**Background**

Clinics, schools and offices want to disinfect rooms after hours without a person standing in the fog. We sell to them through distributors' catalogues. They need a robot that finds its own way through a building and fogs as it drives. Cleaners look after it, not technicians.

**Goals**

- Carry 16 litres of disinfectant.
- Fog for 4.5 hours on one charge while driving at 0.3 m/s.
- Put out at least 2 litres an hour, in droplets under 10 micrometres, so that surfaces stay dry.
- Release the fog all round, above 1.2 m, and fill a room 5 m across from its middle.
- Let cleaners refill and rinse everything that holds liquid without tools.
- Return to our existing dock by itself.

**Constraints**

- Pass a 750 mm doorway with 60 mm to spare on each side. Stand no higher than 1.5 m, so that staff see over it. Weigh at most 55 kg empty, for two people to lift.
- Climb ramps of 1 in 8 with a full tank, and hold there without power. Cross door sills of 12 mm.
- Stop when it touches something ahead. Have an emergency stop to ISO 13850 that ends driving and fogging. Staff must be able to push the robot away after a stop.
- The dock gives 29.4 V at 8 A through three contacts, 114, 139 and 164 mm above the floor.
- Work indoors, on damp floors, with hypochlorous acid or dilute hydrogen peroxide.
- Volume is 1,000 a year, in batches. It is a middle-priced product: cost matters, but reliability comes first.
- We assemble in house and have machining, printing, welding and sheet-metal work. Outside suppliers do castings, mouldings, extrusions, electronics, cables, springs and finishing.

## Design

## What the brief asks of the machine

Full, the robot weighs 48.4 + 16 = 64.4 kg. On a 1 in 8 ramp the slope pulls with 64.4 × 9.81 × 0.124 = 78 N. Rolling resistance, taken as 2 %, adds 13 N. I size the suspension for 8 degrees, a little steeper, where the pull is 88 N.

The fog sets the energy. Its atomizers and fan take 136 W from the battery, and the whole robot takes about 202 W.

## Making fog and placing the liquid

| Choice | Option | At the brief's limits | Result |
|---|---|---|---|
| Fog | Heat | Heating and boiling 2 kg an hour takes about 1,440 W | Too much for a battery |
| | Pressure nozzle | Droplets of tens of micrometres, which fall and wet the floor | Misses the droplet size |
| | Ultrasonic discs, 1.7 MHz | Droplets of about 3 micrometres | Chosen |
| Tank | In the chassis, with a pump | 16 of the 27 litres between main plate and deck, which battery, wheels and boards need | No room |
| | On top, fed by gravity | No pump, and it lifts off | Chosen |
| Fog pipe | Behind the tank | Mast about 200 mm off centre | Uneven fog and balance |
| | Through the tank | Mast on the axis | Chosen |
| Drive | Wheels fixed to the frame | At the foot of the ramp they hang 161 × 174 / 335 × 0.125 = 10 mm in the air | Loses its drive |
| | Two sprung wheels, three castors | Wheels follow the floor | Chosen |
| Scanner | Above the tank | Looks over anything lower than 800 mm | Misses obstacles |
| | In a slot under the tank | Sees at about 260 mm | Chosen |

From the floor up come the chassis, the scanner's slot, the sprayer base, the tank and the mast.

## Wheels that stay on the floor

Each wheel is a bought 165 mm hub motor, rated at 4 N m with a 12 N m peak. The ramp asks (78 + 13) × 0.0825 / 2 = 3.8 N m of each. The spring-applied brakes of 5 N m hold 2 × 5 / 0.0825 = 121 N against 78 N.

An aluminium carrier holds each axle and slides on two 12 mm guides, 15 mm up and 15 mm down. An 8 degree ramp foot takes 12 mm of the droop. Two springs of 2 N/mm, squeezed by 26.5 mm, press each carrier down with 106 N. With 37 N of wheel and carrier, the two tyres carry about 286 N. The empty robot still leaves 475 − 286 = 189 N on its castors, so it doesn't rock.

I check the structure at full bump, with 203 N on the tyre and 142 N of side friction. The axle bends by 203 × 34 mm + 142 × 82.5 mm = 18.6 N m at the carrier's face. Over 405 mm³ at its flats that is 46 MPa. About the middle of its bushes the carrier's couple is 203 × 49 mm + 142 × 148.5 mm = 31 N m. Each guide takes half of it, about 16 N m, which is at most 100 MPa. At the ends of a 57 mm ball bush its 15.5 N m press as hard as 6 × 15.5 / 0.057 = 1,630 N of plain load, and it is rated for 657 N. Two bushes set apart on each guide, or larger ones, have to be worked out and then tested.

## A frame with a slot in it

A 6 mm main plate carries castors, guides, battery and electronics. Four folded uprights hold a 3 mm deck. Three 12 mm hexagon posts lift a 4 mm top plate 56 mm above it. The scanner looks out between them over 270 degrees, and each front post hides only about 5 degrees. The two cable ducts stand behind its field and prop the top plate.

## From tank to fog

The tank's poppet opens when a pin in the basin meets it, and shuts when the tank is lifted. The liquid runs through a strainer and a pinch valve that is shut without power. A float holds the level over the discs. A level switch shuts the pinch valve at 485 mm, 29 mm below the lip of the air riser.

An 80 mm fan blows up the riser. A baffle on the lid turns the air down over the liquid, and the fog leaves through the chimney and a 68 mm tube. The tube has 32 cm² of bore and the four nozzle arms 19 cm² together, so the air speeds up about 1.7 times. The arms rise by 20 degrees.

## Materials and processes at 1,000 a year

| Pieces | Material | Process and what it asks |
|---|---|---|
| Main plate, deck, top plate | S235 | Laser cut, powder coated; flat, with tapped, reamed or plain holes |
| Uprights, skirt brackets | S235 | Laser cut, folded, tapped |
| Battery tray and cover, shelf, sensor brackets | DC01 | Laser cut, folded where needed; inner bend radius equals thickness |
| Carriers | 6061-T6 | Milled in two set-ups |
| Guides; poppet | Shaft steel; PP | Turned |
| Posts; cable ducts | 11SMnPb30; S235 | Sawn from bar and tube |
| Shells, shoulder, housing, nozzle | ABS | Injection moulded; draft, and wells for screws |
| Basin, lid, tank, covers, float | PP | Injection moulded; tank and floor joined by hot plate; slides in the tank's mould free its grips |
| Bumper, duct liners | EPDM | Compression moulded |
| Mist tube, drain pipe | PVC | Sawn and turned |
| Gaskets, pads, filter | Foam, silicone | Die cut |
| Charging strips | Phosphor bronze | Laser cut, rolled, nickel plated |

PP holds the liquid because it stands up to these disinfectants and can be welded. The large moulds are the main investment. They pay through bosses, grooves and seats that need little further work.

Motors, castors, scanner, cameras, computer, router, wheel driver, fan, atomizers, switches and the battery are bought.

## Power, stopping and leads

The battery is 25.2 V and 40 Ah, or 1,008 Wh. The stop button cuts drives and fog, and the brakes fall in. Releasing it restarts nothing: a reset must come first. A separate button lifts the brakes straight from the battery while it is held, for pushing.

Two leads rise through the ducts to the sprayer base. Their plugs have four and five pins, so they can't be swapped. Each lead has 250 mm spare, to let the base be lifted. The motor leads hang in loops that follow the suspension. Collars round the duct mouths keep spills on the top plate out, and a drain pipe leads them to the floor.

## Assembly and service

Castors, tray, uprights and guides go on the main plate first, then carriers, motors and springs. Battery and electronics follow, and the deck closes down on the springs. Top plate, shoulder and shells come next. The sprayer base drops into place by its four dowels and is held by magnets. Tank, tube, nozzle and covers need no tools, and thumb screws hold the basin's lid. Fuses and the battery's plug lie behind a rear hatch.

## Check against the brief

The model that follows doesn't yet have the remedies for what is called missed below. All of them hold up its release.

- **16 litres:** met. The tank holds about 22 to its roof.
- **4.5 hours:** met on level floors with a new pack at 2 litres an hour from the discs. There the atomizers, switched on for less of the time, take about 120 × 0.6 / 2.6 = 28 W less, and 0.9 × 1,008 / 174 = 5.2 h. At full fog it is 0.9 × 1,008 / 202 = 4.49 h, with nothing in hand, and an ageing pack will fall short. It must be replaced once it holds less than 174 × 4.5 / 0.9 = 870 Wh, and sooner the more fog settles on its way out.
- **0.3 m/s:** met, with 35 turns a minute where 150 W at 4 N m allow about 360. Down ramps the bumper asks for half the speed, which the buyer has yet to accept.
- **2 litres an hour:** rated at 2 × 1.3 = 2.6, but some fog settles on the way and runs back. Whether the needed 77 % leaves the arms has to be measured.
- **Droplets:** about 3 micrometres by calculation; to be tested.
- **Release above 1.2 m, all round:** met, at 1.33 m through four arms.
- **Room of 5 m:** to be tested.
- **Size:** met. It is 550 mm wide, which leaves 100 mm a side, and 1,340 mm high.
- **Empty mass:** met as drawn, with 48.4 of 55 kg; the remedies below must fit in the other 6.6. Where two people grip it has to be worked out.
- **Ramp:** the brakes suffice. The torque isn't settled: 3.8 of the rated 4 N m rests on a guessed 2 % of rolling resistance, and 3 % takes it all. How long the motors bear that has to be measured, and stronger ones fitted if they overheat. Climbing needs a friction of 91 / 286 = 0.32, to be tested on a wet ramp.
- **12 mm sill:** likely to fail at a crawl; to be tested at working speed. With about 180 N on it, the front castor asks a push of some 190 N at a crawl, a friction of 190 / 286 = 0.66, which a slippery floor may not give. At working speed momentum helps, so the controller must bring the robot up to each sill on its map at that speed. It can't back off for a run, since nothing looks or feels straight behind it. Halted there it may stick, so room for larger castor wheels has to be found.
- **Contact ahead:** missed. The bumper feels what stands 33 to 43 mm above the floor, not a shelf or drawer that juts out higher. It stands out 10 mm, but the brakes need about 24 mm to stop the full robot, and some 35 with their delay. The scanner must do the normal avoiding. The bumper must yield by more than those 35 mm straight ahead, where the doorway doesn't limit it. How it folds, and whether the dock still reaches past it, has to be worked out. Down a 1 in 8 ramp the brakes alone would take 0.5 × 64.4 × 0.3² / (121 − 78) = 0.067 m, so there the controller must halve the speed, which cuts that to 17 mm. Such braking needs a friction of 121 / 286 = 0.42, to be tested on damp floors. Above the bumper, sensing edges must guard the shells, clear of scanner, camera and strips. Tank and mast lift off and have no plug, so a sprung bow with a switch must stand on the shoulder ahead of them, clear of the fog. The shape, give and leads of edges and bow have to be worked out.
- **Emergency stop:** circuit designed for ISO 13850; to be assessed. The button's height is missed: it sits about 0.4 m above the floor, where the standard advises 0.6 to 1.7 m. It needs a higher place, clear of the tank that lifts off, which is still to be worked out.
- **Pushing after a stop:** met while the battery has charge, against some 13 N on the level, but missed with a dead pack, which leaves the brakes on. The release needs a small reserve battery of its own, whose place, charging and feed have to be worked out.
- **Tool-free care:** met for tank and basin. The full tank weighs 18 kg, so it is filled in place. What is left in it is lifted off with it to reach the basin, so a ledge on each side, 120 mm long, stands out 23 mm as a grip. Even a full tank, with 88 N at the edge of each, asks only 88 × 23 / 320 = 6 MPa of its root, and PP yields at about 30. The basin is emptied by a siphon hose. The feed hose between them is out of reach, and fogging would draw only 2.6 litres of clean water an hour through it. So a rinse setting holds the pinch valve open while the basin drains, and water from the tank flushes it.
- **Dock:** contacts met, with three strips, 21 mm high, at the given heights. The dock's reach past the deeper bumper is still to be checked. Finding the dock unaided is to be tested. A 40 Ah charge takes at least 5 hours.
- **Disinfectants:** to be tested, above all on the atomizers and poppet spring, which are 304 steel. The bare fog board stands in the foggy air that the fan draws in, so it needs a coating, not yet specified.
- **1,000 a year:** the processes suit it; our own hours for about four robots a working day have to be worked out.
- **Cost:** not costed; quotes must be in before release.
- **Reliability:** missed at the ball bushes, which are overloaded at full bump and need the change named under the wheels. The life of discs, fan and new bushes has to be worked out and tested.

One more miss is sideways. The castors' triangle is only about 80 mm wide each side of centre at the axle, so a hard push heels the robot on its springs. Two front castors set apart must replace the single one. They displace speaker, cliff sensors and the two middle skirt brackets, whose new places have to be worked out; the full robot's overturning then has to be tested.

design.py (build123d, millimetres) builds the pieces and their assembly, and ends with product, the parts list, where each made piece names the folder of its shop programs. Its other words: bodies: what moves as one, the first standing still; joins: how the copies of a body hold; joints: a tree, each at 0 in the pose drawn; holds_by: the pair that keeps a setting, or hand, or load; lifts_off: kept on by its weight, or free to be pulled out; stops: copies that meet at the end of a range; followers: pushed along until they touch; rolls: how it runs on the floor; springs: their two ends; cables: drawn only; order: each copy with the way it comes from, and how far; show: about six seconds of the product at work; comes_out: pulls right out; along: threaded on before the wire is fixed; carries: the load of its use; yearly: how many are made in a year; spec: the ratings, loads, sizes and flows of such a product; drives: what moves each axis; tools: tool points with their payload. Part 1 of 5:

FILE: design.py
"""Self-navigating fogging disinfection robot: chassis, sprayer base, tank, mist tube and nozzle.

Pieces that stand on the robot's axis (plates, shells, tank) have their origin on the floor under it. The front is -y.
"""

import math
from functools import cache

from build123d import *


UP, DOWN, FRONT, REAR, LEFT, RIGHT = (0, 0, 1), (0, 0, -1), (0, -1, 0), (0, 1, 0), (-1, 0, 0), (1, 0, 0)
LOW = (Align.CENTER, Align.CENTER, Align.MIN)
WALL = 3  # mouldings
INSIDE_R = WALL / 2  # where their walls meet
DRAFT = 0.6
PITCHES = {3: 0.5, 4: 0.7, 5: 0.8, 6: 1}  # metric coarse
CLEAR = {3: 3.4, 4: 4.5, 5: 5.5, 6: 6.6}  # clearance holes
PILOT = {2.9: 2.3, 3.5: 2.8}  # for tapping screws

# Lower shells
R = 265
SKIRT_Z, SHELL_TOP, SHELL_MOUTH_R, SEAM = 33, 240, 218, 0.4
LIGHT_H, LIGHT_T, LIGHT_SEAT_R, LOWER_LIGHT_Z, UPPER_LIGHT_Z = 10, 2.4, 262.8, 82, 333
CAMERA_Z, CAMERA_HOLE, CAMERA_RING_D, CAMERA_RING_R = 205, 52, 59, 267.2
BEZEL_D, BEZEL_H, BEZEL_WALL, BEZEL_FACE_R, LENS_D = 51, 18, 2.5, 266.5, 14
STRIP_W, STRIP_H, STRIP_T, STRIP_STUD_ANGLE = 130, 21, 1.5, 6.5
STRIP_ZS = (114, 139, 164)
BUMPER_H, BUMPER_R, RIBBON_H, RIBBON_T = 10, 275, 6, 2
BUMPER_WALL, BUMPER_RIB_T, BUMPER_RIB_GAP = 1.3, 1.6, 0.8
WELL_D, WELL_BOSS_D = 9.5, 15
UPRIGHT_X, UPRIGHT_Y, UPRIGHT_SCREW_ZS = 223, 120, (123, 210)
SKIRT_SCREW_Z, SKIRT_SCREWS = 60, ((-172, -177), (-73, -241), (73, -241), (172, -177))
HATCH_W, HATCH_H, HATCH_Z, HATCH_SEAT_Y, HATCH_SCREW_X, HATCH_SCREW_DZ = 240, 124, 164, 233, 110, 52
BUMPER_LEAD_X, LIGHT_LEAD_X, LIGHT_PLUG_SLOT = 45, 12, (8.5, 6.5)  # the slot passes a JST PHR-2 plug
STUD_L, TERMINAL_STUD_L, STRIP_NUT_H, TERMINAL_T, TERMINAL_REACH, TERMINAL_L = 10, 16, 4.6, 0.8, 9.5, 14

# Frame
PLATE_R, PLATE_Z, PLATE_T = 257, 96, 6
DECK_R, DECK_Z, DECK_T = 258, 231, 3
TOP_R, TOP_Z, TOP_T = 259.5, 290, 4
PLATE_TOP, DECK_TOP, TOP_TOP = PLATE_Z + PLATE_T, DECK_Z + DECK_T, TOP_Z + TOP_T
BRACKET_T, SHEET_T, COVER_T = 4, 2, 1.5  # each is bent to an inner radius of its thickness
UPRIGHT_IN, UPRIGHT_OUT, UPRIGHT_FOOT, UPRIGHT_HOLES = 65, 7, 26, ((-57, 17), (-39, 17))
SKIRT_BRACKET_W, SKIRT_BRACKET_FOOT, SKIRT_BRACKET_HOLES = 30, 40, (19, 31)
POST_AF, POST_THREAD, POSTS = 12, 14, ((-140, -100), (140, -100), (0, 79))
DUCT_W, DUCT_D, DUCT_T, DUCT_X, DUCT_Y = 25, 50, 2, 117, 151
LINER_T, LINER_H, LINER_RIM, LINER_GRIP = 1.8, 8, 3, 0.3  # a rubber grommet in the lower mouth of each duct
MOUTH_D, MOUTH_Y, MOUTH_H = 30, 143, 12  # each duct's opening in the top plate, and the height of its collar
LEAD_CLIP_Y = 62
CAMERA_LEAD_D, CAMERA_CLIPS = 3.5, ((145, 97), (205, 45))  # two clips keep the lead of each side camera under the deck, 46 above the tyre at full bump
DRAIN_AT, PIPE_D, PIPE_T, PIPE_SPIGOT_D, PIPE_Z = (0, 98), 20, 2, 18.6, 20  # the top plate's drain runs down behind the rear post
SLOT_H = TOP_Z - DECK_TOP

# Battery and electronics
TRAY_W, TRAY_D, TRAY_Y, TRAY_Z, FLANGE_X, FLANGE_SCREW_X = 180, 198, -16, 17, 112, 103
TRAY_SCREW_DY, COVER_SCREW_DY = 78, 50
BATTERY_W, BATTERY_D, BATTERY_H = 166, 184, 100  # 7 by 8 upright 21700 cells on a pitch of 22.5, 5 from the steel all round
PAD_W, PAD_L, PAD_T, PAD_SQUEEZED, SIDE_PAD_Z = 90, 150, 4, 2.8, 68  # the side pads cover the edges of tray and plate, and leave 1 a side for the pack's scatter
BATTERY_LEAD = (68, 60)
BATTERY_Z = TRAY_Z + SHEET_T + PAD_SQUEEZED
COVER_Z = BATTERY_Z + BATTERY_H + PAD_SQUEEZED
BOARD_T, BOARD_EDGE, STANDOFF_H = 1.6, 5, 8
BOARD_Z = COVER_Z + STANDOFF_H
POWER_BOARD, POWER_BOARD_Y, POWER_FUSES = (160, 100), 185, ((-49, -31), (46, -31))  # it lies turned round, with its fuses at the hatch
MOTION_BOARD, MOTION_BOARD_Y = (110, 70), -68
DRIVER, DRIVER_Y, DRIVER_HOLES = (126, 97, 31), -175, (69, 25)
COMPUTER, COMPUTER_Y, COMPUTER_HOLES = (146, 110, 45), 165, (80, 35)
ROUTER, ROUTER_Y, ROUTER_HOLES, ROUTER_PORTS = (96, 70, 24), 20, (55, 22), (-25, 8)
FOOT_T = 3  # mounting flange of each cased unit
PILLAR_H, SHELF_W, SHELF_PILLARS = 60, 172, (60, 66)
CLIFF, CLIFF_AT, CLIFF_PITCH, CLIFF_EAR_T = (29.5, 13, 13.5), (112, -212), 37, 1.5
SPEAKER_AT, GROMMET_HOLE, GROMMET_BORE = (-126, -165), 14, 9  # the holes pass the motors' plugs
GROMMETS = {"left motor": (-118, -119), "right motor": (118, -119), "bumper": (BUMPER_LEAD_X, -240),
            "front light": (-LIGHT_LEAD_X, -244), "rear light": (LIGHT_LEAD_X, 244), "left cliff": (-89, -183), "right cliff": (89, -183)}
# Where the leads plug in, about the middle of each board or unit
POWER_PLUGS = {"battery": (-68, -26), "drive": (66, -26), "fog": (64, -3), "charge": (-68, 26), "charger": (-68, 12), "computer": (66, 22),
               "router": (25, 40), "key": (-55, 40), "stop": (55, 40), "motion": (-22, 11), "rear light": (-12, 40),
               "release": (-41, 40), "left brake": (12, 40), "right brake": (-28, 40)}
MOTION_PLUGS = {"power": (-28, 26), "computer": (32, 26), "front light": (47, 8), "left cliff": (-32, -26), "right cliff": (15, -26),
                "sprayer": (-45, 10), "upper light": (-45, -8), "bus": (-16, -26), "bumper": (34, -26)}
FOG_PLUGS = {"supply": (30, 12), "front atomizer": (50, 6), "rear atomizer": (50, -14), "level": (8, 26), "fan": (-12, 26), "signal": (-38, 26), "knob": (-16, -26),
             "valve": (-36, -26)}
DRIVER_PORTS = {"left motor": (-48, 39), "bus": (-16, 39), "supply": (20, 39), "right motor": (48, 39)}
COMPUTER_PORTS = {"speaker": (-1, -24), "left camera": (-1, -8), "supply": (-1, 8), "lidar": (-1, 24),
                  "router": (1, -24), "right camera": (1, -8), "motion": (1, 8), "front camera": (1, 24)}  # side, y
PORT_Z, PORT_L, PORT_W = 18, 6, 11
LIDAR_Y, LIDAR_Z, LIDAR_W, LIDAR_BODY_H, LIDAR_HOOD_H, LIDAR_HOOD_D, LIDAR_TOP_D = -159, 199, 60, 31, 54, 58, 50
LIDAR_SCREW, LIDAR_BRACKET_HOLES = 20, (49, 20)
CAMERA_SCREW, CAMERA_BACK, CAMERA_BRACKET_W, CAMERA_BRACKET_HOLE = 12.5, 5.5, 40, (12, 17)
CAMERA_BRACKET_R = BEZEL_FACE_R - BEZEL_H - CAMERA_BACK

# Wheels and suspension
WHEEL_D, TYRE_W, HUB_D, HUB_W, WHEEL_X = 165, 36, 131, 48, 196
AXLE_Z = WHEEL_D / 2
AXLE_D, AXLE_AF, AXLE_L, AXLE_FLAT_L = 17, 14, 65, 33
MOTOR_BEARING = (17, 35, 10)  # 6003
GUIDE_D, GUIDE_X, GUIDE_Y, GUIDE_THREAD = 12, 147, 42, 15
GUIDE_SPIGOT_D, GUIDE_SPIGOT_L, GUIDE_SPIGOT_PLAY, GUIDE_WASHER_T = 10, 5, 0.02, 3  # it stands in a reamed H7 hole
DROOP, BUMP, STOP_WASHER_T = 15, 15, 3  # the foot of an 8 degree ramp takes 12 of the droop
BUSH_D, BUSH_L, BUSH_SPAN, BUSH_GROOVE_D, BUSH_GROOVE_W, BUSH_CLIP_T = 21, 57, 46, 20, 1.3, 1.2  # LM12LUU ball bush and its DIN 471 rings
BUSH_Z = PLATE_TOP + STOP_WASHER_T + DROOP
CARRIER_T, CARRIER_L, CARRIER_H, LUG_W = 30, 116, 43.2, 44
CARRIER_TOP = BUSH_Z + (BUSH_L + BUSH_SPAN) / 2 - BUSH_CLIP_T  # the springs keep the upper rings down on it
CARRIER_Z = CARRIER_TOP - CARRIER_H  # underside of its wings
CLAMP_T, CLAMP_GAP, CLAMP_SCREWS, CLAMP_THREAD = 10, 0.5, (8, 15.5), 17
SPRING_D, SPRING_WIRE, SPRING_COILS, SPRING_FREE = 22, 2, 10, 75  # 54 N each as fitted, 23 at full droop and 85 at full bump: the empty robot keeps its castors down
SLEEVE_D, SLEEVE_FLANGE_D, SLEEVE_FLANGE_T, SPRING_SEAT_T = 16, 25, 3, 2.5
SPRING_Z = BUSH_Z + BUSH_L + SPRING_SEAT_T
SPRING_L, SLEEVE_L = DECK_Z - SLEEVE_FLANGE_T - SPRING_Z, DECK_Z - SPRING_Z - BUMP
CASTOR_D, CASTOR_W, CASTOR_TREAD, CASTOR_TRAIL, CASTOR_PLATE_T, CASTOR_SCREW = 75, 52, 14, 24, 3, 32
CASTORS = ((0, -185), (-116, 150), (116, 150))

# Upper ring and shoulder
RING_Z, RING_MOUTH_R, RING_TOP = 287, 228, UPPER_LIGHT_Z + LIGHT_H
SHOULDER_Z, SHOULDER_KNEE, SHOULDER_TOP, SHOULDER_LAND, SHOULDER_CORNER = RING_TOP + 0.5, 349, 443, 4, 13
FACET_ANGLES = (42.5, 48.5)  # where the corner facets meet the ring
SCOOP_Z, SCOOP_W, SCOOP_R = 417, 260, 28
REAR_SCOOP_W, REAR_SCOOP_R = 176, 8
SHOULDER_SCREW = (197, 138)
SWITCH_X, SWITCH_Y, SWITCH_Z, SWITCH_HOLE, SWITCH_PAD = 52, 223, 379, 22.5, (158, 46)  # standard 22 mm panel holes; a palm 45 off the stop still clears the key
SWITCH_WAY = (0, math.sqrt(0.5), math.sqrt(0.5))

# Sprayer base
BODY_W, BODY_D, BODY_CORNER, SEAM_Z = 346, 336, 9, 542
HOUSING_WALL, HOUSING_INSIDE_R = 3.5, 2
MAGNET_D, MAGNET_BORE, MAGNET_H, MAGNET_GAP = 15, 10, 3, 0.1  # each pulls about 15 N
FOOT_RING_D, FOOT_RING_T, FOOT_RING_H = 27, 2.6, 7  # the base stands on a ring round each magnet, so that the magnet carries no weight, and on a fifth in the middle
GATE_PIP_D, GATE_HOLE = 6, 9  # the stub of its sprue lies within that ring, over a hole in the top plate
HOUSING_Z = TOP_TOP + FOOT_RING_H
HOUSING_FLOOR = HOUSING_Z + HOUSING_WALL
DOWEL_D, DOWEL_L, DOWELS = MAGNET_BORE - 0.2, 14, ((-140, -135), (140, -135), (-140, 85), (140, 85))
DOWEL_COLLAR_D, DOWEL_COLLAR_H = 14, FOOT_RING_H - MAGNET_H - MAGNET_GAP
PANEL_W, PANEL_H, PANEL_R, PANEL_T, KNOB_Z, RECESS_Y = 137, 91, 7, 3, 488, 166
KNOB_D, KNOB_H, KNOB_WALL, KNOB_FLUTES = 40, 20, 2.5, 24
KNOB_SEAT, KNOB_GRIP, KNOB_SCREW_Z, KNOB_SCREW_L, KNOB_NUT_Y, KNOB_INSIDE_R = 9.5, 6.8, 13, 8, 6, 1.2
GRILLE_W, GRILLE_H, GRILLE_T, GRILLE_Z, GRILLE_RIM = 166, 108, 2.5, 476, 8
GRILLE_GAP = 0.7  # round it in its recess: room for the vestige of its gate
FILTER_W, FILTER_H, FILTER_T = 142, 86, 8
DOME_Y, DOME_W, DOME_R, DOME_TOP, DOME_T = 136, 76, 22, 348, 2  # arches over the two plugs and the ducts, open to the rear
WEEP_AT = (0, -154)
LEGS, LEG_Z = ((-111, -62), (111, -62), (-111, 72), (111, 72)), 388
BOSS_H, BOSS_D = 10, 8
FOG_BOARD, FOG_BOARD_Y = (120, 70), -112
CONVERTER, CONVERTER_Y, CONVERTER_HOLES = (74, 74, 30), -10, (43, 25)

# Basin, atomizers and valve
BASIN_W, BASIN_D, BASIN_R, BASIN_Y, BASIN_FLOOR, BASIN_TOP = 236, 218, 17, 29, 405, 524
BASIN_UNDER = BASIN_FLOOR - WALL
RISER_AT, RISER_D, RISER_TOP, FAN_Z = (-60, 90), 76, 514, 392
ATOMIZER, ATOMIZER_FLANGE_L, ATOMIZER_SLOTS, ATOMIZER_Y = (93.1, 41.4, 25.5), 125.1, (55, 12), 23
GLAND_X, LEVEL_AT, THIN_WALL = 98, (40, -62), 2.2
LEVEL_FLOATS, LEVEL_FLOAT_D, LEVEL_FLOAT_H = (36, 69), 19, 17  # above the floor: low liquid, and high at 485, which shuts the inlet valve
DECK_BOSS_Z = BASIN_TOP - WALL - BOSS_H
DRAIN_HOSE_D, DRAIN_HOSE_BORE, DRAIN_HOSE_BEND, DRAIN_SPOUT_BORE = 11, 8, 33, 6
DRAIN_LOOP_Z, DRAIN_RISE_X, DRAIN_END_X, DRAIN_CLIP_AT, DRAIN_CLIP_H = 316, 45, -55, (-22, 149), 12  # the hose's end is clipped above the liquid, behind the grille
FEED_HOSE_D, FEED_HOSE_BORE, FEED_HOSE_BEND, FEED_SPOUT_BORE = 8, 5, 20, 3.6
SPOUT_L, SPOUT_GRIP = 13, 0.8  # a spout is so much thicker than its hose's bore
PINCH_AT, PINCH_D, PINCH_H, PINCH_FLANGE_T, PINCH_PITCH = (-150, -70), 30, 48, 2, 40  # the inlet valve hangs under the basin's deck
LID_RIM, GASKET_W, GASKET_T, GASKET_SQUEEZED, SEAL_T = 21, 6, 5, 3.5, 2
LID_LIP_PLAY, LID_LIP_T, LID_LIP_H, LID_KERB = 0.8, 2, 8, 2
LID_Z = BASIN_TOP + GASKET_SQUEEZED
LID_TOP = LID_Z + WALL
LID_SCREWS = [(s * x, BASIN_Y + t * y) for x, y in ((131, 62), (45, 122)) for s in (-1, 1) for t in (-1, 1)]  # their heads stand between the tank's ribs
INSERT_D, INSERT_L, INSERT_BOSS_D, LID_SCREW_L = 5, 8, 10, 12  # M4 heat-set inserts and DIN 464 thumb screws
OUTLET_D, OUTLET_TOP, OUTLET_SEAL_T, BAFFLE_W, BAFFLE_AT, BAFFLE_Z = 81, 536.5, 8, 150, (-35, 45), 485
VALVE_AT, FLOAT_AT = (-90, -135), (-92, 20)  # the float lies on the line about which the liquid tilts on a ramp
FEED_AT = (VALVE_AT[0] - 8, VALVE_AT[1])
CUP_FLOOR, CUP_STEP, CUP_BORE, NOZZLE_Z, PUSH_PIN_D, PUSH_PIN_TOP = 503, 519.5, 31.8, 489, 4.4, 518
GUSSET_T, GUSSET_H, GUSSET_PITCH = 2.4, 60, 20  # under the deck, between the cup and the basin's wall
NOZZLE_BORE, NOZZLE_LAND_D = 3.2, 4.4  # with the liquid at 475 the float presses 13 kPa on this land, six times the full tank's head
INLET_Z, INLET_THREAD, INLET_THREAD_L, INLET_NUT_H, BASIN_DRAFT = 503, 10, 10, 5, 1  # the elbow in the basin's left wall
INLET_X = (BASIN_TOP - INLET_Z) * math.tan(math.radians(BASIN_DRAFT)) - BASIN_W / 2
FLOAT_D, FLOAT_H, FLOAT_WALL, FLOAT_LIFT, FLOAT_PAD_D, FLOAT_PIN_D, FLOAT_PIN_L = 44, 26, 2, 5, 14, 5, 75
FLOAT_TOP = NOZZLE_Z - FLOAT_LIFT - SEAL_T
CUP_RING_CORD, RETAINER_D, RETAINER_T, RETAINER_PITCH, STRAINER_H = 3.5, 39, 2.5, 48, 5
SPIGOT_D, SPIGOT_Z, POPPET_D, POPPET_STEM, POPPET_LIFT, POPPET_CLIP_Z = 26, 512, 23, 6, 4, 520.5  # shut, the stem is 2 inside the spigot
POPPET_SPRING_D, POPPET_SPRING_WIRE, POPPET_SPRING_COILS, POPPET_SPRING_FREE = 9, 0.8, 8, 29

# Tank, mast and nozzle
TANK_TOP, TANK_BROW_R, TANK_FLOOR_Z = 762, 37, SEAM_Z
WELD_Z, WELD_LAND = TANK_FLOOR_Z + 5, 4.2  # tank and floor are butted here in a hot-plate welder, and the outer bead is scraped flush
LEDGE_W, LEDGE_FRONT, LEDGE_Z, LEDGE_R = 286, -122, 757, 12
FILLER_X, FILLER_Y, FILLER_W, FILLER_D = 99, 20, 62, 250
WINDOW_W, WINDOW_H, WINDOW_Z, WINDOW_FLANGE = 19, 122, 652, 5
CHIMNEY_D, CHIMNEY_Z, CHIMNEY_TOP, CHIMNEY_HOLE = 79, 530, 766, 78  # the chimney enters the roof 12 before the weld closes, with 1.6 a side
CHIMNEY_LEAD, ROOF_LEAD = 1, 1.5  # with these chamfers it finds the hole from 4 off
RIB_T, RIB_H, RIB_PITCH, RIB_RING_D = 2, 8, 45, 104  # under the tank
WEB_T, WEB_H, WEB_END_H, WEB_REACH = 2.4, 42, 10, (156, 212)  # inside it, to its sides and to its corners
TANK_FOOT_D, TANK_FOOT_Z, TANK_FOOT_AT = 18, 496, (153, 130)  # the feet reach 16 below the spigot, and find their wells before it meets its cup
WINDOW_FLANGE_T, SHEAR_GRIP, SHEAR_DEPTH, FLASH_TRAP = 2, 0.3, 1.2, (1, 0.4)  # the ultrasonic shear joint: interference a side, depth, and the groove for its melt
SPRUE_PIP = (45, 0)  # under the collar
TANK_GRIP_W, TANK_GRIP_T, TANK_GRIP_L, TANK_GRIP_Z = 120, 4, 24, 700  # a ledge on each side, above the liquid's middle
COLLAR_AF, COLLAR_R, COLLAR_KNEE, COLLAR_TOP_AF, COLLAR_TOP_R, COLLAR_TOP, COLLAR_WALL, COLLAR_SCREW_Y = 113, 40, 777, 84, 26, 802, 2.5, 50.5
TUBE_D, TUBE_T, TUBE_Z, TUBE_TOP, SOCKET_PLAY, COLLAR_PLAY = 68, 2, 700, 1270, 0.5, 0.3
TUBE_RING_CORD, TUBE_GROOVE_D, TUBE_GROOVE_W, TUBE_GROOVE_AT = 1.5, 66, 2, 8  # an O-ring, squeezed 12 %, seals and grips each end
NOZZLE_D, NOZZLE_HUB_Z, NOZZLE_TOP = 76, 1245, 1308
ARM_W, ARM_H, ARM_T, ARM_R, ARM_L, ARM_ANGLE, ARM_ROOT_R, ARM_ROOT_Z = 38, 18, 2, 3, 142, 20, 30, 1283
POPPET_CLIP_T, POPPET_GROOVE_D, POPPET_GROOVE_W, POPPET_WASHER_T = 0.7, 5.7, 0.8, 1.6  # DIN 471 and ISO 7089
POPPET_SPRING_Z = POPPET_CLIP_Z + POPPET_CLIP_T + POPPET_WASHER_T
POPPET_SPRING_L = TANK_FLOOR_Z - POPPET_SPRING_Z

# Catalogue units
FAN_S = 80  # side of the square frame
FAN_T = 25  # depth of the frame
FAN_P = 71.5  # pitch of the four screw holes
FAN_HOLE = 4.3  # screw hole
FAN_FL = 4  # thickness of each of the two flanges
FAN_BORE = 76.4  # air duct's inner diameter
FAN_HUB = 35  # rotor hub's diameter
FAN_BLADES = 7  # blades
FAN_ARMS = 4  # struts that hold the motor
FAN_ARM = 3  # depth of the struts
FAN_WIRE = 1.4  # lead's outer diameter
POTENTIOMETER_D = 16.5  # body diameter
POTENTIOMETER_DEPTH = 8.5  # body depth behind the panel
POTENTIOMETER_BUSH = 7  # bush thread, major diameter
POTENTIOMETER_BUSH_L = 7  # bush length from the panel's back
POTENTIOMETER_SHAFT = 6  # shaft diameter
POTENTIOMETER_LEN = 20  # shaft's end from the panel's back
POTENTIOMETER_FLATS = [[4.5, 10]]  # flat on a D shaft: thickness left, length
POTENTIOMETER_SPLINES = []  # teeth round a splined, split shaft
POTENTIOMETER_SPLINE_L = 0  # length of the splines and the split
POTENTIOMETER_NUT = 10  # nut across flats
POTENTIOMETER_PANEL = 2  # panel thickness for which the nut is drawn
POTENTIOMETER_TAB_Y = 7.8  # locating tab, from the shaft's axis along x
POTENTIOMETER_LUG = 5  # lug spacing
POTENTIOMETER_REACH = 17.5  # lug ends from the shaft's axis
POTENTIOMETER_REAR_LUGS = []  # x of the built-in switch's lugs
EMERGENCY_STOP_D = 22  # threaded body in the hole
EMERGENCY_STOP_COLLAR = 29.5  # collar diameter
EMERGENCY_STOP_COLLAR_H = 11  # collar height
EMERGENCY_STOP_HEAD = 40  # mushroom head diameter
EMERGENCY_STOP_HEAD_H = 19  # head height
EMERGENCY_STOP_RISE = 39  # head's top above the panel, without a key
EMERGENCY_STOP_TRAVEL = 5  # travel to the latch
EMERGENCY_STOP_KEY_D = 0  # lock barrel in the head, 0 for twist release
EMERGENCY_STOP_PANEL = 2  # panel thickness that it is drawn for
EMERGENCY_STOP_MAX_PANEL = 5  # thickest panel
EMERGENCY_STOP_NUT = 29  # fixing ring diameter
EMERGENCY_STOP_NUT_H = 6  # fixing ring height
EMERGENCY_STOP_DEEP = 47  # depth behind the panel's front, without solder tabs
EMERGENCY_STOP_BLOCK_W = 10  # width of one contact block
EMERGENCY_STOP_BLOCK_L = 38  # length of the contact blocks
EMERGENCY_STOP_BLOCKS = 2  # contact blocks side by side
EMERGENCY_STOP_SCREW = 5.5  # head of a terminal screw, turned from behind (0: solder tabs)
EMERGENCY_STOP_TERM_W = 0  # solder tab's width (0: screw terminals)
EMERGENCY_STOP_TERM_T = 0  # solder tab's thickness
EMERGENCY_STOP_TERM_L = 0  # solder tab's length
KEY_SELECTOR_SWITCH_BEZEL = 30  # bezel diameter
KEY_SELECTOR_SWITCH_RIM = 9  # bezel height above the panel
KEY_SELECTOR_SWITCH_FACE = 19  # diameter of the turning part in the bezel
KEY_SELECTOR_SWITCH_TALL = 42  # highest point above the panel
KEY_SELECTOR_SWITCH_DRAWN = 45
KEY_SELECTOR_SWITCH_PANEL = 2  # panel thickness that the nut is drawn for
KEY_SELECTOR_SWITCH_BLOCKS = 1  # contact blocks, side by side
KEY_SELECTOR_SWITCH_DEPTH = 45  # depth behind the panel's front, without wires
RELEASE_TRAVEL = 3  # stroke of the brake release's cap
SPEAKER_FRAME_W = 52  # frame's width, both ways
SPEAKER_FRAME_DEEP = 32  # depth behind the flange
SPEAKER_FRAME_CUT = 48  # cut-out
SPEAKER_FRAME_PITCH = 42  # between the screw holes, both ways
SPEAKER_FRAME_HOLE = 3.4  # screw hole
SPEAKER_FRAME_TRAY = 18  # basket depth
SPEAKER_FRAME_MAG = 40  # magnet diameter
SPEAKER_FRAME_MAG_T = 8  # magnet thickness
SPEAKER_FRAME_MAG_ID = 20  # magnet's hole
SPEAKER_FRAME_PLATE = 3  # thickness of each steel plate at the magnet
CIRCULAR_GX_PC = 7.6  # pins' circle
CIRCULAR_GX_PIND = 1.5  # pin diameter
CIRCULAR_GX_THREAD = 16  # thread, pitch 1 mm
CIRCULAR_GX_FRONT = 11.5  # from the panel's back to the front end
CIRCULAR_GX_FLANGE = 19  # flange diameter
CIRCULAR_GX_FT = 2.5  # flange thickness
CIRCULAR_GX_REAR = 16  # diameter behind the flange
CIRCULAR_GX_BACK = 7.5  # from the panel's back to the insert's end
CIRCULAR_GX_CUP = 4.5  # length of the solder cups
CIRCULAR_GX_L = 23.5  # length overall
CIRCULAR_GX_INSIDE = 13.2  # bore for the plug
CIRCULAR_GX_NUT = 18  # nut across flats
CIRCULAR_GX_NUTT = 2  # nut thickness
CIRCULAR_GX_PLUG_PC = 7.6  # contacts' circle
CIRCULAR_GX_PLUG_PIND = 1.5  # pin diameter of the socket
CIRCULAR_GX_PLUG_THREAD = 16  # ring thread, pitch 1 mm
CIRCULAR_GX_PLUG_RINGD = 19  # ring diameter
CIRCULAR_GX_PLUG_RINGZ = 3.5  # from the front end to the ring
CIRCULAR_GX_PLUG_STOP = 10.5  # from the front end to the socket's end, plugged in
CIRCULAR_GX_PLUG_SLEEVE = 12.9  # diameter that enters the socket
CIRCULAR_GX_PLUG_BODY = 17  # body diameter
CIRCULAR_GX_PLUG_L = 39  # length without cable
CIRCULAR_GX_PLUG_CABLE = 7  # thickest cable
CABLE_GLAND_D = 12  # entry thread, major diameter
CABLE_GLAND_TL = 10  # length of the entry thread, from the hexagon
CABLE_GLAND_RING = 1  # sealing ring under the hexagon, squeezed
CABLE_GLAND_S = 15  # spanner size of body and dome nut
CABLE_GLAND_H = 21  # height above the panel, tightened
CABLE_GLAND_HEX = 5.0  # top of the body's hexagon above the panel
CABLE_GLAND_NECK = 12.4  # neck inside the dome nut
CABLE_GLAND_SEAL = 9.8  # outside of the seal
CABLE_GLAND_CMAX = 7  # thickest cable
CABLE_GLAND_NS = 18  # spanner size of the locknut
CABLE_GLAND_NT = 5  # thickness of the locknut
CABLE_GLAND_PANEL = 2  # panel between sealing ring and locknut, as drawn
HEXAGON_STANDOFF_M = 4  # thread, major diameter
HEXAGON_STANDOFF_L = PILLAR_H  # length
HEXAGON_STANDOFF_AF = 7  # width across flats
HEXAGON_STANDOFF_DEPTH = 10  # thread depth from each end; half of L where it runs right through
P_CLIP_NYLON_D = 6  # diameter of the cable that it holds
P_CLIP_NYLON_W = 10  # width of the band
P_CLIP_NYLON_T = 1.2  # thickness of the band
P_CLIP_NYLON_BEND = 1  # inner radius of the upper leg's bend
P_CLIP_NYLON_HOLE = 4.4  # screw hole
P_CLIP_NYLON_HX = 11  # from the cable's axis to the screw
P_CLIP_NYLON_END = 16  # from the cable's axis to the legs' end
CABLE_TIE_BUNDLE = 6.5  # the motor lead that it is drawn round
CABLE_TIE_W = 2.5  # strap width
CABLE_TIE_T = 1  # strap thickness
CABLE_TIE_HEAD_L = 5  # head length, along the strap
CABLE_TIE_HEAD_W = 4.7  # width across the head
CABLE_TIE_HEAD_H = 3.6  # head height, outward from the bundle


# ---------------------------------------------------------------- shapes that many pieces use


def tan(degrees):
    return math.tan(math.radians(degrees))


def corners(x, y, at=(0, 0)):
    return [(at[0] + s * x, at[1] + t * y) for t in (-1, 1) for s in (-1, 1)]


def board_holes(size, y=0):
    """One at each corner, and two more halfway along a long board."""
    across = size[1] / 2 - BOARD_EDGE
    return corners(size[0] / 2 - BOARD_EDGE, across, (0, y)) + [(0, y + s * across) for s in (-1, 1) if size[0] > 150]


def on(at, way):
    """The place of a piece whose z axis points that way."""
    return Location(Plane(at, z_dir=way))


def block(x0, x1, y0, y1, z0, z1):
    return Solid.make_box(abs(x1 - x0), abs(y1 - y0), abs(z1 - z0), Plane((min(x0, x1), min(y0, y1), min(z0, z1))))


def peg(at, way, d, length, draft=0):
    """A pin of diameter d at its root, which narrows by the draft."""
    plane = Plane(at, z_dir=way)
    return Solid.make_cone(d / 2, d / 2 - length * tan(draft), length, plane) if draft else Solid.make_cylinder(d / 2, length, plane)


def turned(*points, arc=360, start=0):
    """A body of revolution about z from its (radius, z) outline."""
    with BuildPart() as body:
        with BuildSketch(Plane.XZ):
            Polygon(*points, align=None)
        revolve(axis=Axis.Z, revolution_arc=arc)
    return body.part.rotate(Axis.Z, start)


def tube(outer, inner, z0, z1, **arc):
    return turned((inner / 2, z0), (outer / 2, z0), (outer / 2, z1), (inner / 2, z1), **arc)


def tapered(outline, z0, z1, draft, at=(0, 0)):
    """The outline at z0, drawn up or down to z1 while it narrows by the draft."""
    body = Solid.extrude_taper(outline.face(), (0, 0, abs(z1 - z0)), draft)
    return (body if z1 > z0 else body.mirror(Plane.XY)).translate((*at, z0))


def rounded(w, d, r):
    with BuildSketch() as outline:
        RectangleRounded(w, d, r)
    return outline.sketch


def oval(w, d):
    with BuildSketch() as outline:
        SlotOverall(w, d)
    return outline.sketch


def facing(outline, z, y0, y1):
    """The outline, upright at height z, drawn from y0 to y1."""
    return Solid.extrude(Plane((0, y0, z), x_dir=RIGHT, z_dir=FRONT) * outline.face(), (0, y1 - y0, 0))


def bent(plane, t, start, end, *points):
    """Sheet of thickness t folded along its middle line, from start to end across the plane."""
    with BuildPart() as sheet:
        with BuildSketch(plane.offset(start)):
            with BuildLine():
                FilletPolyline(*points, radius=1.5 * t)
            trace(line_width=t)
        extrude(amount=end - start, dir=plane.z_dir)
    return sheet.part


def creases(body, hollow=False):
    """The edges where the faces of a body meet at more than 30 degrees: its ridges, or its hollow corners."""
    sides, found = {}, ShapeList()
    for face in body.faces():
        for edge in face.edges():
            sides.setdefault(edge, []).append(face.normal_at(edge @ 0.5))
    for edge, (a, *others) in sides.items():
        if others and a.get_angle(others[0]) > 30 and body.solid().is_inside(edge @ 0.5 + (a - others[0]).normalized() * 0.1) == hollow:
            found.append(edge)
    return found


def drilled(holes):
    """Holes given as (mouth, way in, diameter, depth)."""
    return [peg(*hole) for hole in holes]


def through(points, d, top, t):
    return [((x, y, top), DOWN, d, t) for x, y in points]


# ---------------------------------------------------------------- chassis shells


@cache
def drum(side, inset=0):
    """The lower body with its light groove, less inset all round. Its top falls towards the front (-1) or rear (1) as draft."""
    r, groove, low, high = R - inset, LIGHT_SEAT_R - inset, LOWER_LIGHT_Z - inset / 2, LOWER_LIGHT_Z + LIGHT_H + inset / 2
    flank, foot = 0.6 + inset * 0.6, SKIRT_Z - 20 * inset
    with BuildPart() as body:
        add(turned((0, foot), (r, foot), (r, low - flank), (groove, low), (groove, high), (r, high + flank), (r, SHELL_TOP + 5), (0, SHELL_TOP + 5), start=-90 * side))
        split(bisect_by=Plane((0, 0, SHELL_TOP - inset), z_dir=(0, side * tan(0.55), 1)), keep=Keep.BOTTOM)
        fillet(body.faces().sort_by(Axis.Z)[-1].edges(), INSIDE_R if inset else 2)
    return body.part


def shell_screws(side):
    """Where the bosses of the front (-1) or rear (1) shell seat on the frame."""
    high = [(s * UPRIGHT_X, side * UPRIGHT_Y, z) for s in (-1, 1) for z in UPRIGHT_SCREW_ZS]
    return high + [(x, y, SKIRT_SCREW_Z) for x, y in SKIRT_SCREWS if side < 0]


def shell_wells(side, more=0):
    return [peg((x, y + side * (WALL - more), z), (0, side, 0), WELL_D + 2 * more, 45, -1) for x, y, z in shell_screws(side)]


def half_shell(side):
    way = (0, side, 0)
    cameras = [LEFT, RIGHT] + [FRONT] * (side < 0)
    with BuildPart() as bosses:
        add([peg(at, way, WELL_BOSS_D, 45, -1) for at in shell_screws(side)])
        for x, y, z in shell_screws(side)[:4]:  # the webs that tie the outer bosses to the wall
            add(tapered(rounded(20, 9, 1), 45, 0, 1).moved(Location(Plane((x + math.copysign(10, x), y, z), x_dir=RIGHT, z_dir=way))))
        add(drum(side, WALL / 2), mode=Mode.INTERSECT)
    with BuildPart() as rings:
        add([peg(Vector(0, 0, CAMERA_Z) + Vector(w) * (R - 10), w, CAMERA_RING_D + 1, 15, 2) for w in cameras])
        add(tube(2 * CAMERA_RING_R, 2 * R - WALL, SKIRT_Z, SHELL_TOP), mode=Mode.INTERSECT)
    with BuildPart() as shell:
        add(drum(side))
        add([drum(side, WALL), peg((0, 0, DECK_Z), UP, 2 * SHELL_MOUTH_R, 20)], mode=Mode.SUBTRACT)
        add([bosses.part, rings.part])
        roots = [edge for edge in creases(shell.part, hollow=True) if edge.bounding_box().max.Z < SKIRT_SCREW_Z + WELL_BOSS_D]
        if roots:  # of the skirt's bosses
            fillet(roots, INSIDE_R)
        add(block(-300, 300, side * SEAM / 2, -side * 300, 0, 300), mode=Mode.SUBTRACT)
        add(shell_wells(side), mode=Mode.SUBTRACT)
        add([peg(at, way, CLEAR[4], WALL) for at in shell_screws(side)], mode=Mode.SUBTRACT)
        add([peg(Vector(0, 0, CAMERA_Z) + Vector(w) * (R - 10), w, CAMERA_HOLE - 0.4, 15, -1) for w in cameras], mode=Mode.SUBTRACT)
        add(facing(rounded(*LIGHT_PLUG_SLOT, 1), LOWER_LIGHT_Z + LIGHT_H / 2, side * (R - 10), side * R).translate((side * LIGHT_LEAD_X, 0, 0)), mode=Mode.SUBTRACT)  # for the light strip's lead
    return shell.part


def make_front_shell():
    stud_x = (R - 1) * math.sin(math.radians(STRIP_STUD_ANGLE))
    with BuildPart() as shell:
        add(half_shell(-1))
        add([peg((s * stud_x, 10 - R, z), FRONT, 7.8, 12) for s in (-1, 1) for z in STRIP_ZS], mode=Mode.SUBTRACT)
        add(facing(rounded(5, BUMPER_H + 5, 2), SKIRT_Z, 10 - R, -R).translate((BUMPER_LEAD_X, 0, 0)), mode=Mode.SUBTRACT)  # the ribbon switch's lead is laid in from below
    return shell.part


HATCH_SCREWS = corners(HATCH_SCREW_X, HATCH_SCREW_DZ, (0, HATCH_Z))


def hatch_patch(more, outer, inner):
    """The hatch's outline, grown by more and with its draft, between two radii."""
    prism = tapered(rounded(HATCH_W + 2 * more + 1.4, HATCH_H + 2 * more + 1.4, 9 + more), 270, 215, 1).rotate(Axis.X, -90).translate((0, 0, HATCH_Z))
    return prism & tube(2 * outer, 2 * inner, SKIRT_Z, SHELL_TOP)


def hatch_seats(more=0):
    return [peg((x, HATCH_SEAT_Y - more, z), REAR, 13 + 2 * more, 15, -1) for x, z in HATCH_SCREWS]


def make_rear_shell():
    with BuildPart() as shell:
        add(half_shell(1))
        add(hatch_patch(2.5, R - 1, R - 2 * WALL + 0.5))  # the ledge under the hatch
        for x, z in HATCH_SCREWS:
            add(peg((x, HATCH_SEAT_Y - 2.5, z), REAR, 17, 14, -1) & drum(1, WALL / 2))
            add(peg((x, HATCH_SEAT_Y, z), FRONT, BOSS_D, 12, 1))
        add(hatch_patch(0, R + 5, R - WALL + 0.3), mode=Mode.SUBTRACT)
        add(facing(rounded(HATCH_W - 44, HATCH_H - 22, 10), HATCH_Z, 200, 270), mode=Mode.SUBTRACT)
        add(hatch_seats() + [peg((x, HATCH_SEAT_Y, z), FRONT, PILOT[3.5], 12) for x, z in HATCH_SCREWS], mode=Mode.SUBTRACT)
    return shell.part


def hatch_wells(more=0):
    return [peg((x, HATCH_SEAT_Y + 2 - more, z), REAR, 7.6 + 2 * more, 15, -1) for x, z in HATCH_SCREWS]


def make_hatch():
    with BuildPart() as hatch:
        add(facing(rounded(HATCH_W - 1, HATCH_H - 1, 8), HATCH_Z, 200, 270) & tube(2 * R, 2 * (R - WALL + 0.4), SKIRT_Z, SHELL_TOP))
        add([peg((x, HATCH_SEAT_Y, z), REAR, 12, 14, -1) & drum(1, WALL / 2) for x, z in HATCH_SCREWS])
        add(hatch_wells() + [peg((x, HATCH_SEAT_Y, z), REAR, 3.9, 3) for x, z in HATCH_SCREWS], mode=Mode.SUBTRACT)
    return hatch.part


def bumper_form(inset=0):
    """The half ring's D section, less inset on its nose and lips."""
    with BuildPart() as form:
        with BuildSketch(Plane.XZ):
            with Locations((R, SKIRT_Z + BUMPER_H / 2)):
                SlotOverall(2 * (BUMPER_R - R - inset), BUMPER_H - 2 * inset)
                Rectangle(BUMPER_H * 2, BUMPER_H, align=(Align.MAX, Align.CENTER), mode=Mode.SUBTRACT)
        revolve(axis=Axis((0, 0, 0), DOWN), revolution_arc=180)
    return form.part


def make_bumper():
    """Hollow: its rib closes the ribbon switch after 1 mm, at about 20 N, and then folds over for 4 more."""
    middle = SKIRT_Z + BUMPER_H / 2
    with BuildPart() as bumper:
        add(bumper_form())
        add(bumper_form(BUMPER_WALL), mode=Mode.SUBTRACT)
        add(tube(2 * BUMPER_R - BUMPER_WALL, 2 * (R + RIBBON_T + BUMPER_RIB_GAP), middle - BUMPER_RIB_T / 2, middle + BUMPER_RIB_T / 2, arc=180, start=180))
    return bumper.part


STRIP_ANGLE = 2 * math.degrees(math.asin(STRIP_W / 2 / (R + STRIP_T)))
STUD_WAYS = [(s * math.sin(math.radians(STRIP_STUD_ANGLE)), -math.cos(math.radians(STRIP_STUD_ANGLE)), 0) for s in (-1, 1)]


def make_charging_strip():
    with BuildPart() as strip:
        with BuildSketch(Plane.XZ.rotated((0, 0, -90 - STRIP_ANGLE / 2))):
            with Locations((R + STRIP_T / 2, 0)):
                Rectangle(STRIP_T, STRIP_H)
        revolve(axis=Axis.Z, revolution_arc=STRIP_ANGLE)
    return strip.part


def make_bezel():
    with BuildPart() as bezel:
        add(peg((0, 0, 0), UP, BEZEL_D, BEZEL_H, 1))
        fillet(bezel.edges().sort_by(Axis.Z)[-1], 1.5)
        add(peg((0, 0, 0), UP, BEZEL_D - 2 * BEZEL_WALL, BEZEL_H - BEZEL_WALL, 1), mode=Mode.SUBTRACT)
        for x, y in corners(CAMERA_SCREW, CAMERA_SCREW):
            add(peg((x, y, 0), UP, 6, BEZEL_H - 1, -DRAFT))
            add(peg((x, y, 0), UP, PILOT[2.9], BEZEL_H - BEZEL_WALL, DRAFT), mode=Mode.SUBTRACT)
        with Locations((0, 0, BEZEL_H)):
            CounterSinkHole(LENS_D / 2 + 0.2, LENS_D / 2 + 1.4, BEZEL_WALL + 1, 90)
    return bezel.part


def make_upper_ring():
    inner = TOP_R + 0.8
    with BuildPart() as ring:
        add(turned((RING_MOUTH_R, RING_Z), (R - 1.5, RING_Z), (R - 0.5, RING_Z + 1), (R, UPPER_LIGHT_Z), (LIGHT_SEAT_R, UPPER_LIGHT_Z),
                   (LIGHT_SEAT_R - 0.15, RING_TOP), (inner + 0.6, RING_TOP), (inner, TOP_Z), (RING_MOUTH_R, TOP_Z)))
        add(drilled(through(corners(*SHOULDER_SCREW), CLEAR[4], TOP_Z, WALL)), mode=Mode.SUBTRACT)
        add(tapered(rounded(8, 20, 1), RING_TOP, UPPER_LIGHT_Z + 1, 3, (-LIGHT_LEAD_X, R - 3)), mode=Mode.SUBTRACT)  # for the light strip's lead
    return ring.part


def octagon(w, d, corner):
    with BuildSketch() as outline:
        Rectangle(w, d)
        chamfer(outline.vertices(), corner)
    return outline.sketch


def body_outline(inset=0):
    """The plan of sprayer base and tank where they meet."""
    return octagon(BODY_W - 2 * inset, BODY_D - 2 * inset, BODY_CORNER - 0.6 * inset)


def scoop(width, radius, inset, side):
    low, rise = SCOOP_Z - inset, 60
    with BuildSketch() as outline:
        Polygon((-width / 2 - inset, 0), (width / 2 + inset, 0), (width / 2 + inset + 3, rise), (-width / 2 - inset - 3, rise), align=None)
        fillet(outline.vertices().group_by(Axis.Y)[0], radius + inset)
    return facing(outline.sketch, low, side * 100, side * 300)


def switch_pad(inset):
    prism = tapered(oval(SWITCH_PAD[0] + 2 * inset, SWITCH_PAD[1] + 2 * inset), SWITCH_Z + 47, SWITCH_Z - 35, 3, (0, SWITCH_Y))
    return prism.split(Plane((0, SWITCH_Y, SWITCH_Z), z_dir=SWITCH_WAY).offset(-inset), Keep.TOP)


@cache
def shoulder_body(inset=0):
    """The shoulder's outer shape less inset: eight ruled panels from the round ring up to the square body."""
    r, knee, top = R - 0.1 - inset * 0.67, SHOULDER_KNEE - inset * 0.93, SHOULDER_TOP - inset
    x, y, c = BODY_W / 2 + SHOULDER_LAND - inset * 0.45, BODY_D / 2 + SHOULDER_LAND - inset * 0.45, SHOULDER_CORNER
    a, b = FACET_ANGLES
    angles = [-a, a, b, 180 - b, 180 - a, 180 + a, 180 + b, 360 - b, 360 - a]
    spot = lambda angle: Vector(r, 0, knee).rotate(Axis.Z, angle)
    low = Wire([Edge.make_three_point_arc(spot(p), spot((p + q) / 2), spot(q)) for p, q in zip(angles, angles[1:])])
    high = Wire.make_polygon([(u, v, top) for u, v in ((x, c - y), (x, y - c), (x - c, y), (c - x, y), (-x, y - c), (-x, c - y), (c - x, -y), (x - c, -y))])
    with BuildPart() as body:
        add(Solid.make_loft([low, high], ruled=True))
        add(peg((0, 0, knee), DOWN, 2 * r, knee - SHOULDER_Z + inset, -1).rotate(Axis.Z, a))
        add([scoop(SCOOP_W, SCOOP_R, inset, -1), scoop(REAR_SCOOP_W, REAR_SCOOP_R, inset, 1), switch_pad(inset)], mode=Mode.SUBTRACT)
    return body.part


SHOULDER_SEAT = TOP_TOP + PILLAR_H
SWITCH_HOLES = [((s * SWITCH_X, SWITCH_Y, SWITCH_Z), tuple(-v for v in SWITCH_WAY), SWITCH_HOLE, WALL + 1) for s in (-1, 0, 1)]


def shoulder_wells(more=0):
    return [peg((x, y, SHOULDER_SEAT + WALL - more), UP, WELL_D + 2 * more, 70, -DRAFT) for x, y in corners(*SHOULDER_SCREW)]


def shoulder_room():
    """The room within the shoulder, rounded where its panels meet the land, the scoops and the switches' pad."""
    opening, pad_top = housing_body(), SCOOP_Z - WALL - 0.5
    with BuildPart() as room:
        add(shoulder_body(WALL))
        fillet([edge for edge in creases(room.part) if edge.center().Z > pad_top and not opening.is_inside(edge @ 0.5)], INSIDE_R)
        fillet(creases(room.part).filter_by_position(Axis.Z, SHOULDER_KNEE, pad_top), INSIDE_R / 2)  # the pad's foot is acute, and more would fill it
    return room.part


@cache
def shoulder_moulding():
    with BuildPart() as shoulder:
        add(shoulder_body())
        add(shoulder_room(), mode=Mode.SUBTRACT)
        add([peg((x, y, SHOULDER_SEAT), UP, WELL_BOSS_D, 70, -DRAFT) & shoulder_body(WALL / 2) for x, y in corners(*SHOULDER_SCREW)])
        add(tapered(body_outline(-0.6), SHOULDER_TOP + 1, SCOOP_Z - 10, 1), mode=Mode.SUBTRACT)
        add(shoulder_wells() + drilled(through(corners(*SHOULDER_SCREW), CLEAR[4], SHOULDER_SEAT + WALL, WALL)), mode=Mode.SUBTRACT)
    return shoulder.part


def make_shoulder():
    with BuildPart() as shoulder:
        add(shoulder_moulding())
        add(drilled(SWITCH_HOLES), mode=Mode.SUBTRACT)
    return shoulder.part


# ---------------------------------------------------------------- sprayer base


def housing_body(inset=0):
    return tapered(body_outline(inset), SEAM_Z, HOUSING_Z + inset, DRAFT)


def housing_towers(inset=0):
    """The basin's four legs and the two arches for the plugs, hollow from below."""
    legs = [peg((x, y, HOUSING_Z), UP, 24 - 2 * inset, LEG_Z - HOUSING_Z - inset, 2.5) for x, y in LEGS]
    arch = rounded(DOME_W - 2 * inset, 4 * DOME_R - 2 * inset, DOME_R - inset)
    arches = [tapered(arch, HOUSING_Z, DOME_TOP - inset * DOME_T / WALL, 1.5, (s * DUCT_X, DOME_Y + DOME_R)) for s in (-1, 1)]
    return [tower.fillet(WALL - inset / 2, tower.edges().group_by(Axis.Z)[-1]) for tower in legs + arches]

def housing_room():
    """The room within the housing, rounded wherever walls, floor and towers meet."""
    with BuildPart() as room:
        add(housing_body(HOUSING_WALL))
        add(housing_towers(), mode=Mode.SUBTRACT)
        fillet(creases(room.part).filter_by_position(Axis.Z, HOUSING_Z, SEAM_Z - 1), HOUSING_INSIDE_R)
    return room.part


def panel_recess():
    return facing(rounded(PANEL_W + 0.6, PANEL_H + 0.6, PANEL_R), KNOB_Z, -RECESS_Y, -BODY_D) + peg((0, -BODY_D, KNOB_Z), REAR, 44, BODY_D / 2 + 10)


def grille_recess():
    window = facing(rounded(GRILLE_W - 2 * GRILLE_RIM, GRILLE_H - 2 * GRILLE_RIM, 4), GRILLE_Z, RECESS_Y - 10, BODY_D)
    return facing(rounded(GRILLE_W + 2 * GRILLE_GAP, GRILLE_H + 2 * GRILLE_GAP, 8 + GRILLE_GAP), GRILLE_Z, RECESS_Y, BODY_D) + window


HOUSING_BOSSES = board_holes(FOG_BOARD, FOG_BOARD_Y) + corners(*CONVERTER_HOLES, (0, CONVERTER_Y))


def make_housing():
    with BuildPart() as housing:
        add(housing_body())
        fillet(housing.edges().group_by(Axis.Z)[0], HOUSING_INSIDE_R + HOUSING_WALL)  # it lies within the shoulder
        add(housing_room(), mode=Mode.SUBTRACT)
        with BuildSketch(Plane.XY.offset(SEAM_Z - 1)):  # the shadow line under the tank
            add(body_outline(-1))
            add(body_outline(1), mode=Mode.SUBTRACT)
        extrude(amount=1, mode=Mode.SUBTRACT)
        add([peg((x, y, HOUSING_FLOOR), UP, BOSS_D - 1, BOSS_H, 1) for x, y in HOUSING_BOSSES])
        for x, y in (*DOWELS, (0, 0)):
            add(peg((x, y, HOUSING_Z), DOWN, FOOT_RING_D, FOOT_RING_H, 1))
            add(peg((x, y, HOUSING_Z), DOWN, FOOT_RING_D - 2 * FOOT_RING_T, FOOT_RING_H, -1), mode=Mode.SUBTRACT)
        add(peg((0, 0, HOUSING_Z), DOWN, GATE_PIP_D, FOOT_RING_H, 3))
        add(housing_towers(WALL) + [panel_recess(), grille_recess()], mode=Mode.SUBTRACT)
        add(drilled(through(LEGS, 3.9, LEG_Z, WALL) + through([(s * DUCT_X, DOME_Y) for s in (-1, 1)], 16.2, DOME_TOP, WALL)), mode=Mode.SUBTRACT)
        add(drilled(through(HOUSING_BOSSES, PILOT[2.9], HOUSING_FLOOR + BOSS_H, BOSS_H) + through(DOWELS, CLEAR[5], HOUSING_FLOOR, HOUSING_WALL)), mode=Mode.SUBTRACT)
        add([peg((*at, HOUSING_FLOOR), DOWN, d, HOUSING_WALL, 3) for at, d in ((DRAIN_AT, PIPE_D + 2), (WEEP_AT, 6))], mode=Mode.SUBTRACT)  # drips run out
    return housing.part


def make_panel():
    with BuildPart() as panel:
        with BuildSketch():
            RectangleRounded(PANEL_W, PANEL_H, PANEL_R)
            Circle(7.3 / 2, mode=Mode.SUBTRACT)
            with Locations((0, -POTENTIOMETER_TAB_Y)):  # keeps the potentiometer from turning
                Circle(1.5, mode=Mode.SUBTRACT)
        extrude(amount=PANEL_T)
    return panel.part


KNOB_FLAT = POTENTIOMETER_FLATS[0][0] - POTENTIOMETER_SHAFT / 2  # from the axis
KNOB_SCREW_HOLE = ((0, KNOB_D / 2, KNOB_SCREW_Z), FRONT, 3.2, KNOB_D / 2)


@cache
def knob_moulding():
    top = KNOB_H - KNOB_WALL
    with BuildPart() as knob:
        add(peg((0, 0, 0), UP, KNOB_D, KNOB_H, 5))
        chamfer(knob.edges().sort_by(Axis.Z)[-1], 1.2)
        with PolarLocations(KNOB_D / 2 + 0.6, KNOB_FLUTES):
            add(peg((0, 0, 3), (-tan(5), 0, 1), 3, KNOB_H), mode=Mode.SUBTRACT)
        add(peg((0, 0, 0), UP, KNOB_D - 2 * KNOB_WALL - 0.6, top, 5), mode=Mode.SUBTRACT)
        fillet(knob.faces().filter_by_position(Axis.Z, top - 0.1, top + 0.1).edges(), KNOB_INSIDE_R)
        add(peg((0, 0, KNOB_SEAT), UP, 8.6, top - KNOB_SEAT + 0.5, -1))
        add(tapered(rounded(9.4, 6.6, 0.5), top + 0.5, KNOB_SEAT, DRAFT, (0, KNOB_NUT_Y - 1.3)))
        add(tapered(rounded(5.8, 2.7, 0.2), KNOB_SEAT, top - 0.5, DRAFT, (0, KNOB_NUT_Y - 1.3)), mode=Mode.SUBTRACT)  # the pocket for the set screw's nut
        with BuildSketch(Plane.XY.offset(KNOB_SEAT)):  # slips over a 6 mm D shaft
            Circle(POTENTIOMETER_SHAFT / 2 + 0.15)
            with Locations((0, KNOB_FLAT + 0.2)):
                Rectangle(8, 4, align=(Align.CENTER, Align.MIN), mode=Mode.SUBTRACT)
        extrude(amount=KNOB_GRIP, taper=DRAFT, mode=Mode.SUBTRACT)
        add(block(-0.6, 0.6, 5, 15, KNOB_H - 0.5, KNOB_H), mode=Mode.SUBTRACT)  # pointer
    return knob.part


def make_knob():
    with BuildPart() as knob:
        add(knob_moulding())
        add(peg(*KNOB_SCREW_HOLE), mode=Mode.SUBTRACT)
    return knob.part


GRILLE_CATCH = RECESS_Y - (BODY_D / 2 - HOUSING_WALL - (SEAM_Z - GRILLE_Z) * tan(DRAFT)) - 0.1  # the wall that its hooks reach behind
GRILLE_HOOK_X, GRILLE_HOOK_W, GRILLE_BARB = GRILLE_W / 2 - GRILLE_RIM - 0.15, 12, 0.8  # the barbs let go on 45 degree ramps


def make_grille():
    edge, crest, tip = GRILLE_HOOK_X, -GRILLE_CATCH - GRILLE_BARB, -GRILLE_CATCH - 3.5
    with BuildPart() as grille:
        with BuildSketch():
            RectangleRounded(GRILLE_W, GRILLE_H, 8)
            with GridLocations(46, 6.5, 3, 13):
                Rectangle(42, 3.5, mode=Mode.SUBTRACT)
            with Locations((0, GRILLE_H / 2)):  # finger notch
                RectangleRounded(40, 10, 4, mode=Mode.SUBTRACT)
            with Locations(*[(s * x, 0) for s in (-1, 1) for x in (edge + 0.75, edge - 2.25)]):  # each hook stands on a springy bar
                Rectangle(1.5, 50, mode=Mode.SUBTRACT)
        extrude(amount=GRILLE_T)
        for s in (-1, 1):
            with BuildSketch(Plane.XZ):
                Polygon(*[(s * x, z) for x, z in ((edge - 1.5, 0), (edge - 1.4, tip), (edge - 0.5, tip), (edge + GRILLE_BARB, crest - 0.4),
                                                  (edge + GRILLE_BARB, crest), (edge, -GRILLE_CATCH), (edge, 0))[::s]], align=None)
            extrude(amount=GRILLE_HOOK_W / 2, both=True)
        for x, y in corners(edge - 12, GRILLE_H / 2 - GRILLE_RIM - 1.2):  # pegs that locate it in the window
            add(block(x - 4, x + 4, y - 1, y + 1, -2, 0))
    return grille.part


def make_air_filter():
    with BuildPart() as pad:
        with BuildSketch():
            RectangleRounded(FILTER_W, FILTER_H, 4)
        extrude(amount=FILTER_T)
    return pad.part


def basin_outline(more):
    return rounded(BASIN_W + 2 * more, BASIN_D + 2 * more, BASIN_R + more)


def basin_pocket(more=0):
    return tapered(basin_outline(more), BASIN_TOP, BASIN_FLOOR - more, BASIN_DRAFT, (0, BASIN_Y))


def riser(more=0):
    return peg((*RISER_AT, FAN_Z), UP, RISER_D + 2 * more, RISER_TOP - FAN_Z, 1)


def valve_cup(more=0):
    """The socket for the tank's spigot, with the step for its O-ring."""
    seat, bore = CUP_BORE / 2 + more, SPIGOT_D / 2 + 0.28 + more
    return turned((0, CUP_FLOOR - more), (bore - 0.17, CUP_FLOOR - more), (bore, CUP_STEP - more), (seat - 0.05, CUP_STEP - more), (seat, BASIN_TOP), (0, BASIN_TOP)).translate((*VALVE_AT, 0))


def cup_gussets():
    """They hold the cup up against the poppet's spring and the spigot's drag in its O-ring, so that the pin keeps the poppet open."""
    deck, cup, wall = BASIN_TOP - WALL, VALVE_AT[1] + SPIGOT_D / 4, BASIN_Y - BASIN_D / 2
    with BuildPart() as gussets:
        for s in (-1, 1):
            add(tapered(rounded(GUSSET_T, wall - cup, 0.8), deck, deck - GUSSET_H, DRAFT, (VALVE_AT[0] + s * GUSSET_PITCH / 2, (cup + wall) / 2)))
        split(bisect_by=Plane((0, cup, CUP_FLOOR), z_dir=(0, CUP_FLOOR - deck + GUSSET_H, wall - cup)), keep=Keep.TOP)
    return gussets.part


def foot_wells(more=0):
    """They lead the tank's feet in, and so its spigot."""
    r, floor = TANK_FOOT_D / 2 + more, TANK_FOOT_Z - 3 - more
    well = turned((0, floor), (r + 0.3, floor), (r + 0.7, BASIN_TOP - 4), (r + 3, BASIN_TOP), (0, BASIN_TOP))
    return [well.translate((x, y, 0)) for x, y in corners(*TANK_FOOT_AT)]


ATOMIZER_SCREWS = [p for s in (-1, 1) for p in corners(*ATOMIZER_SLOTS, (0, s * ATOMIZER_Y))]
FAN_SCREWS = corners(FAN_P / 2, FAN_P / 2, RISER_AT)
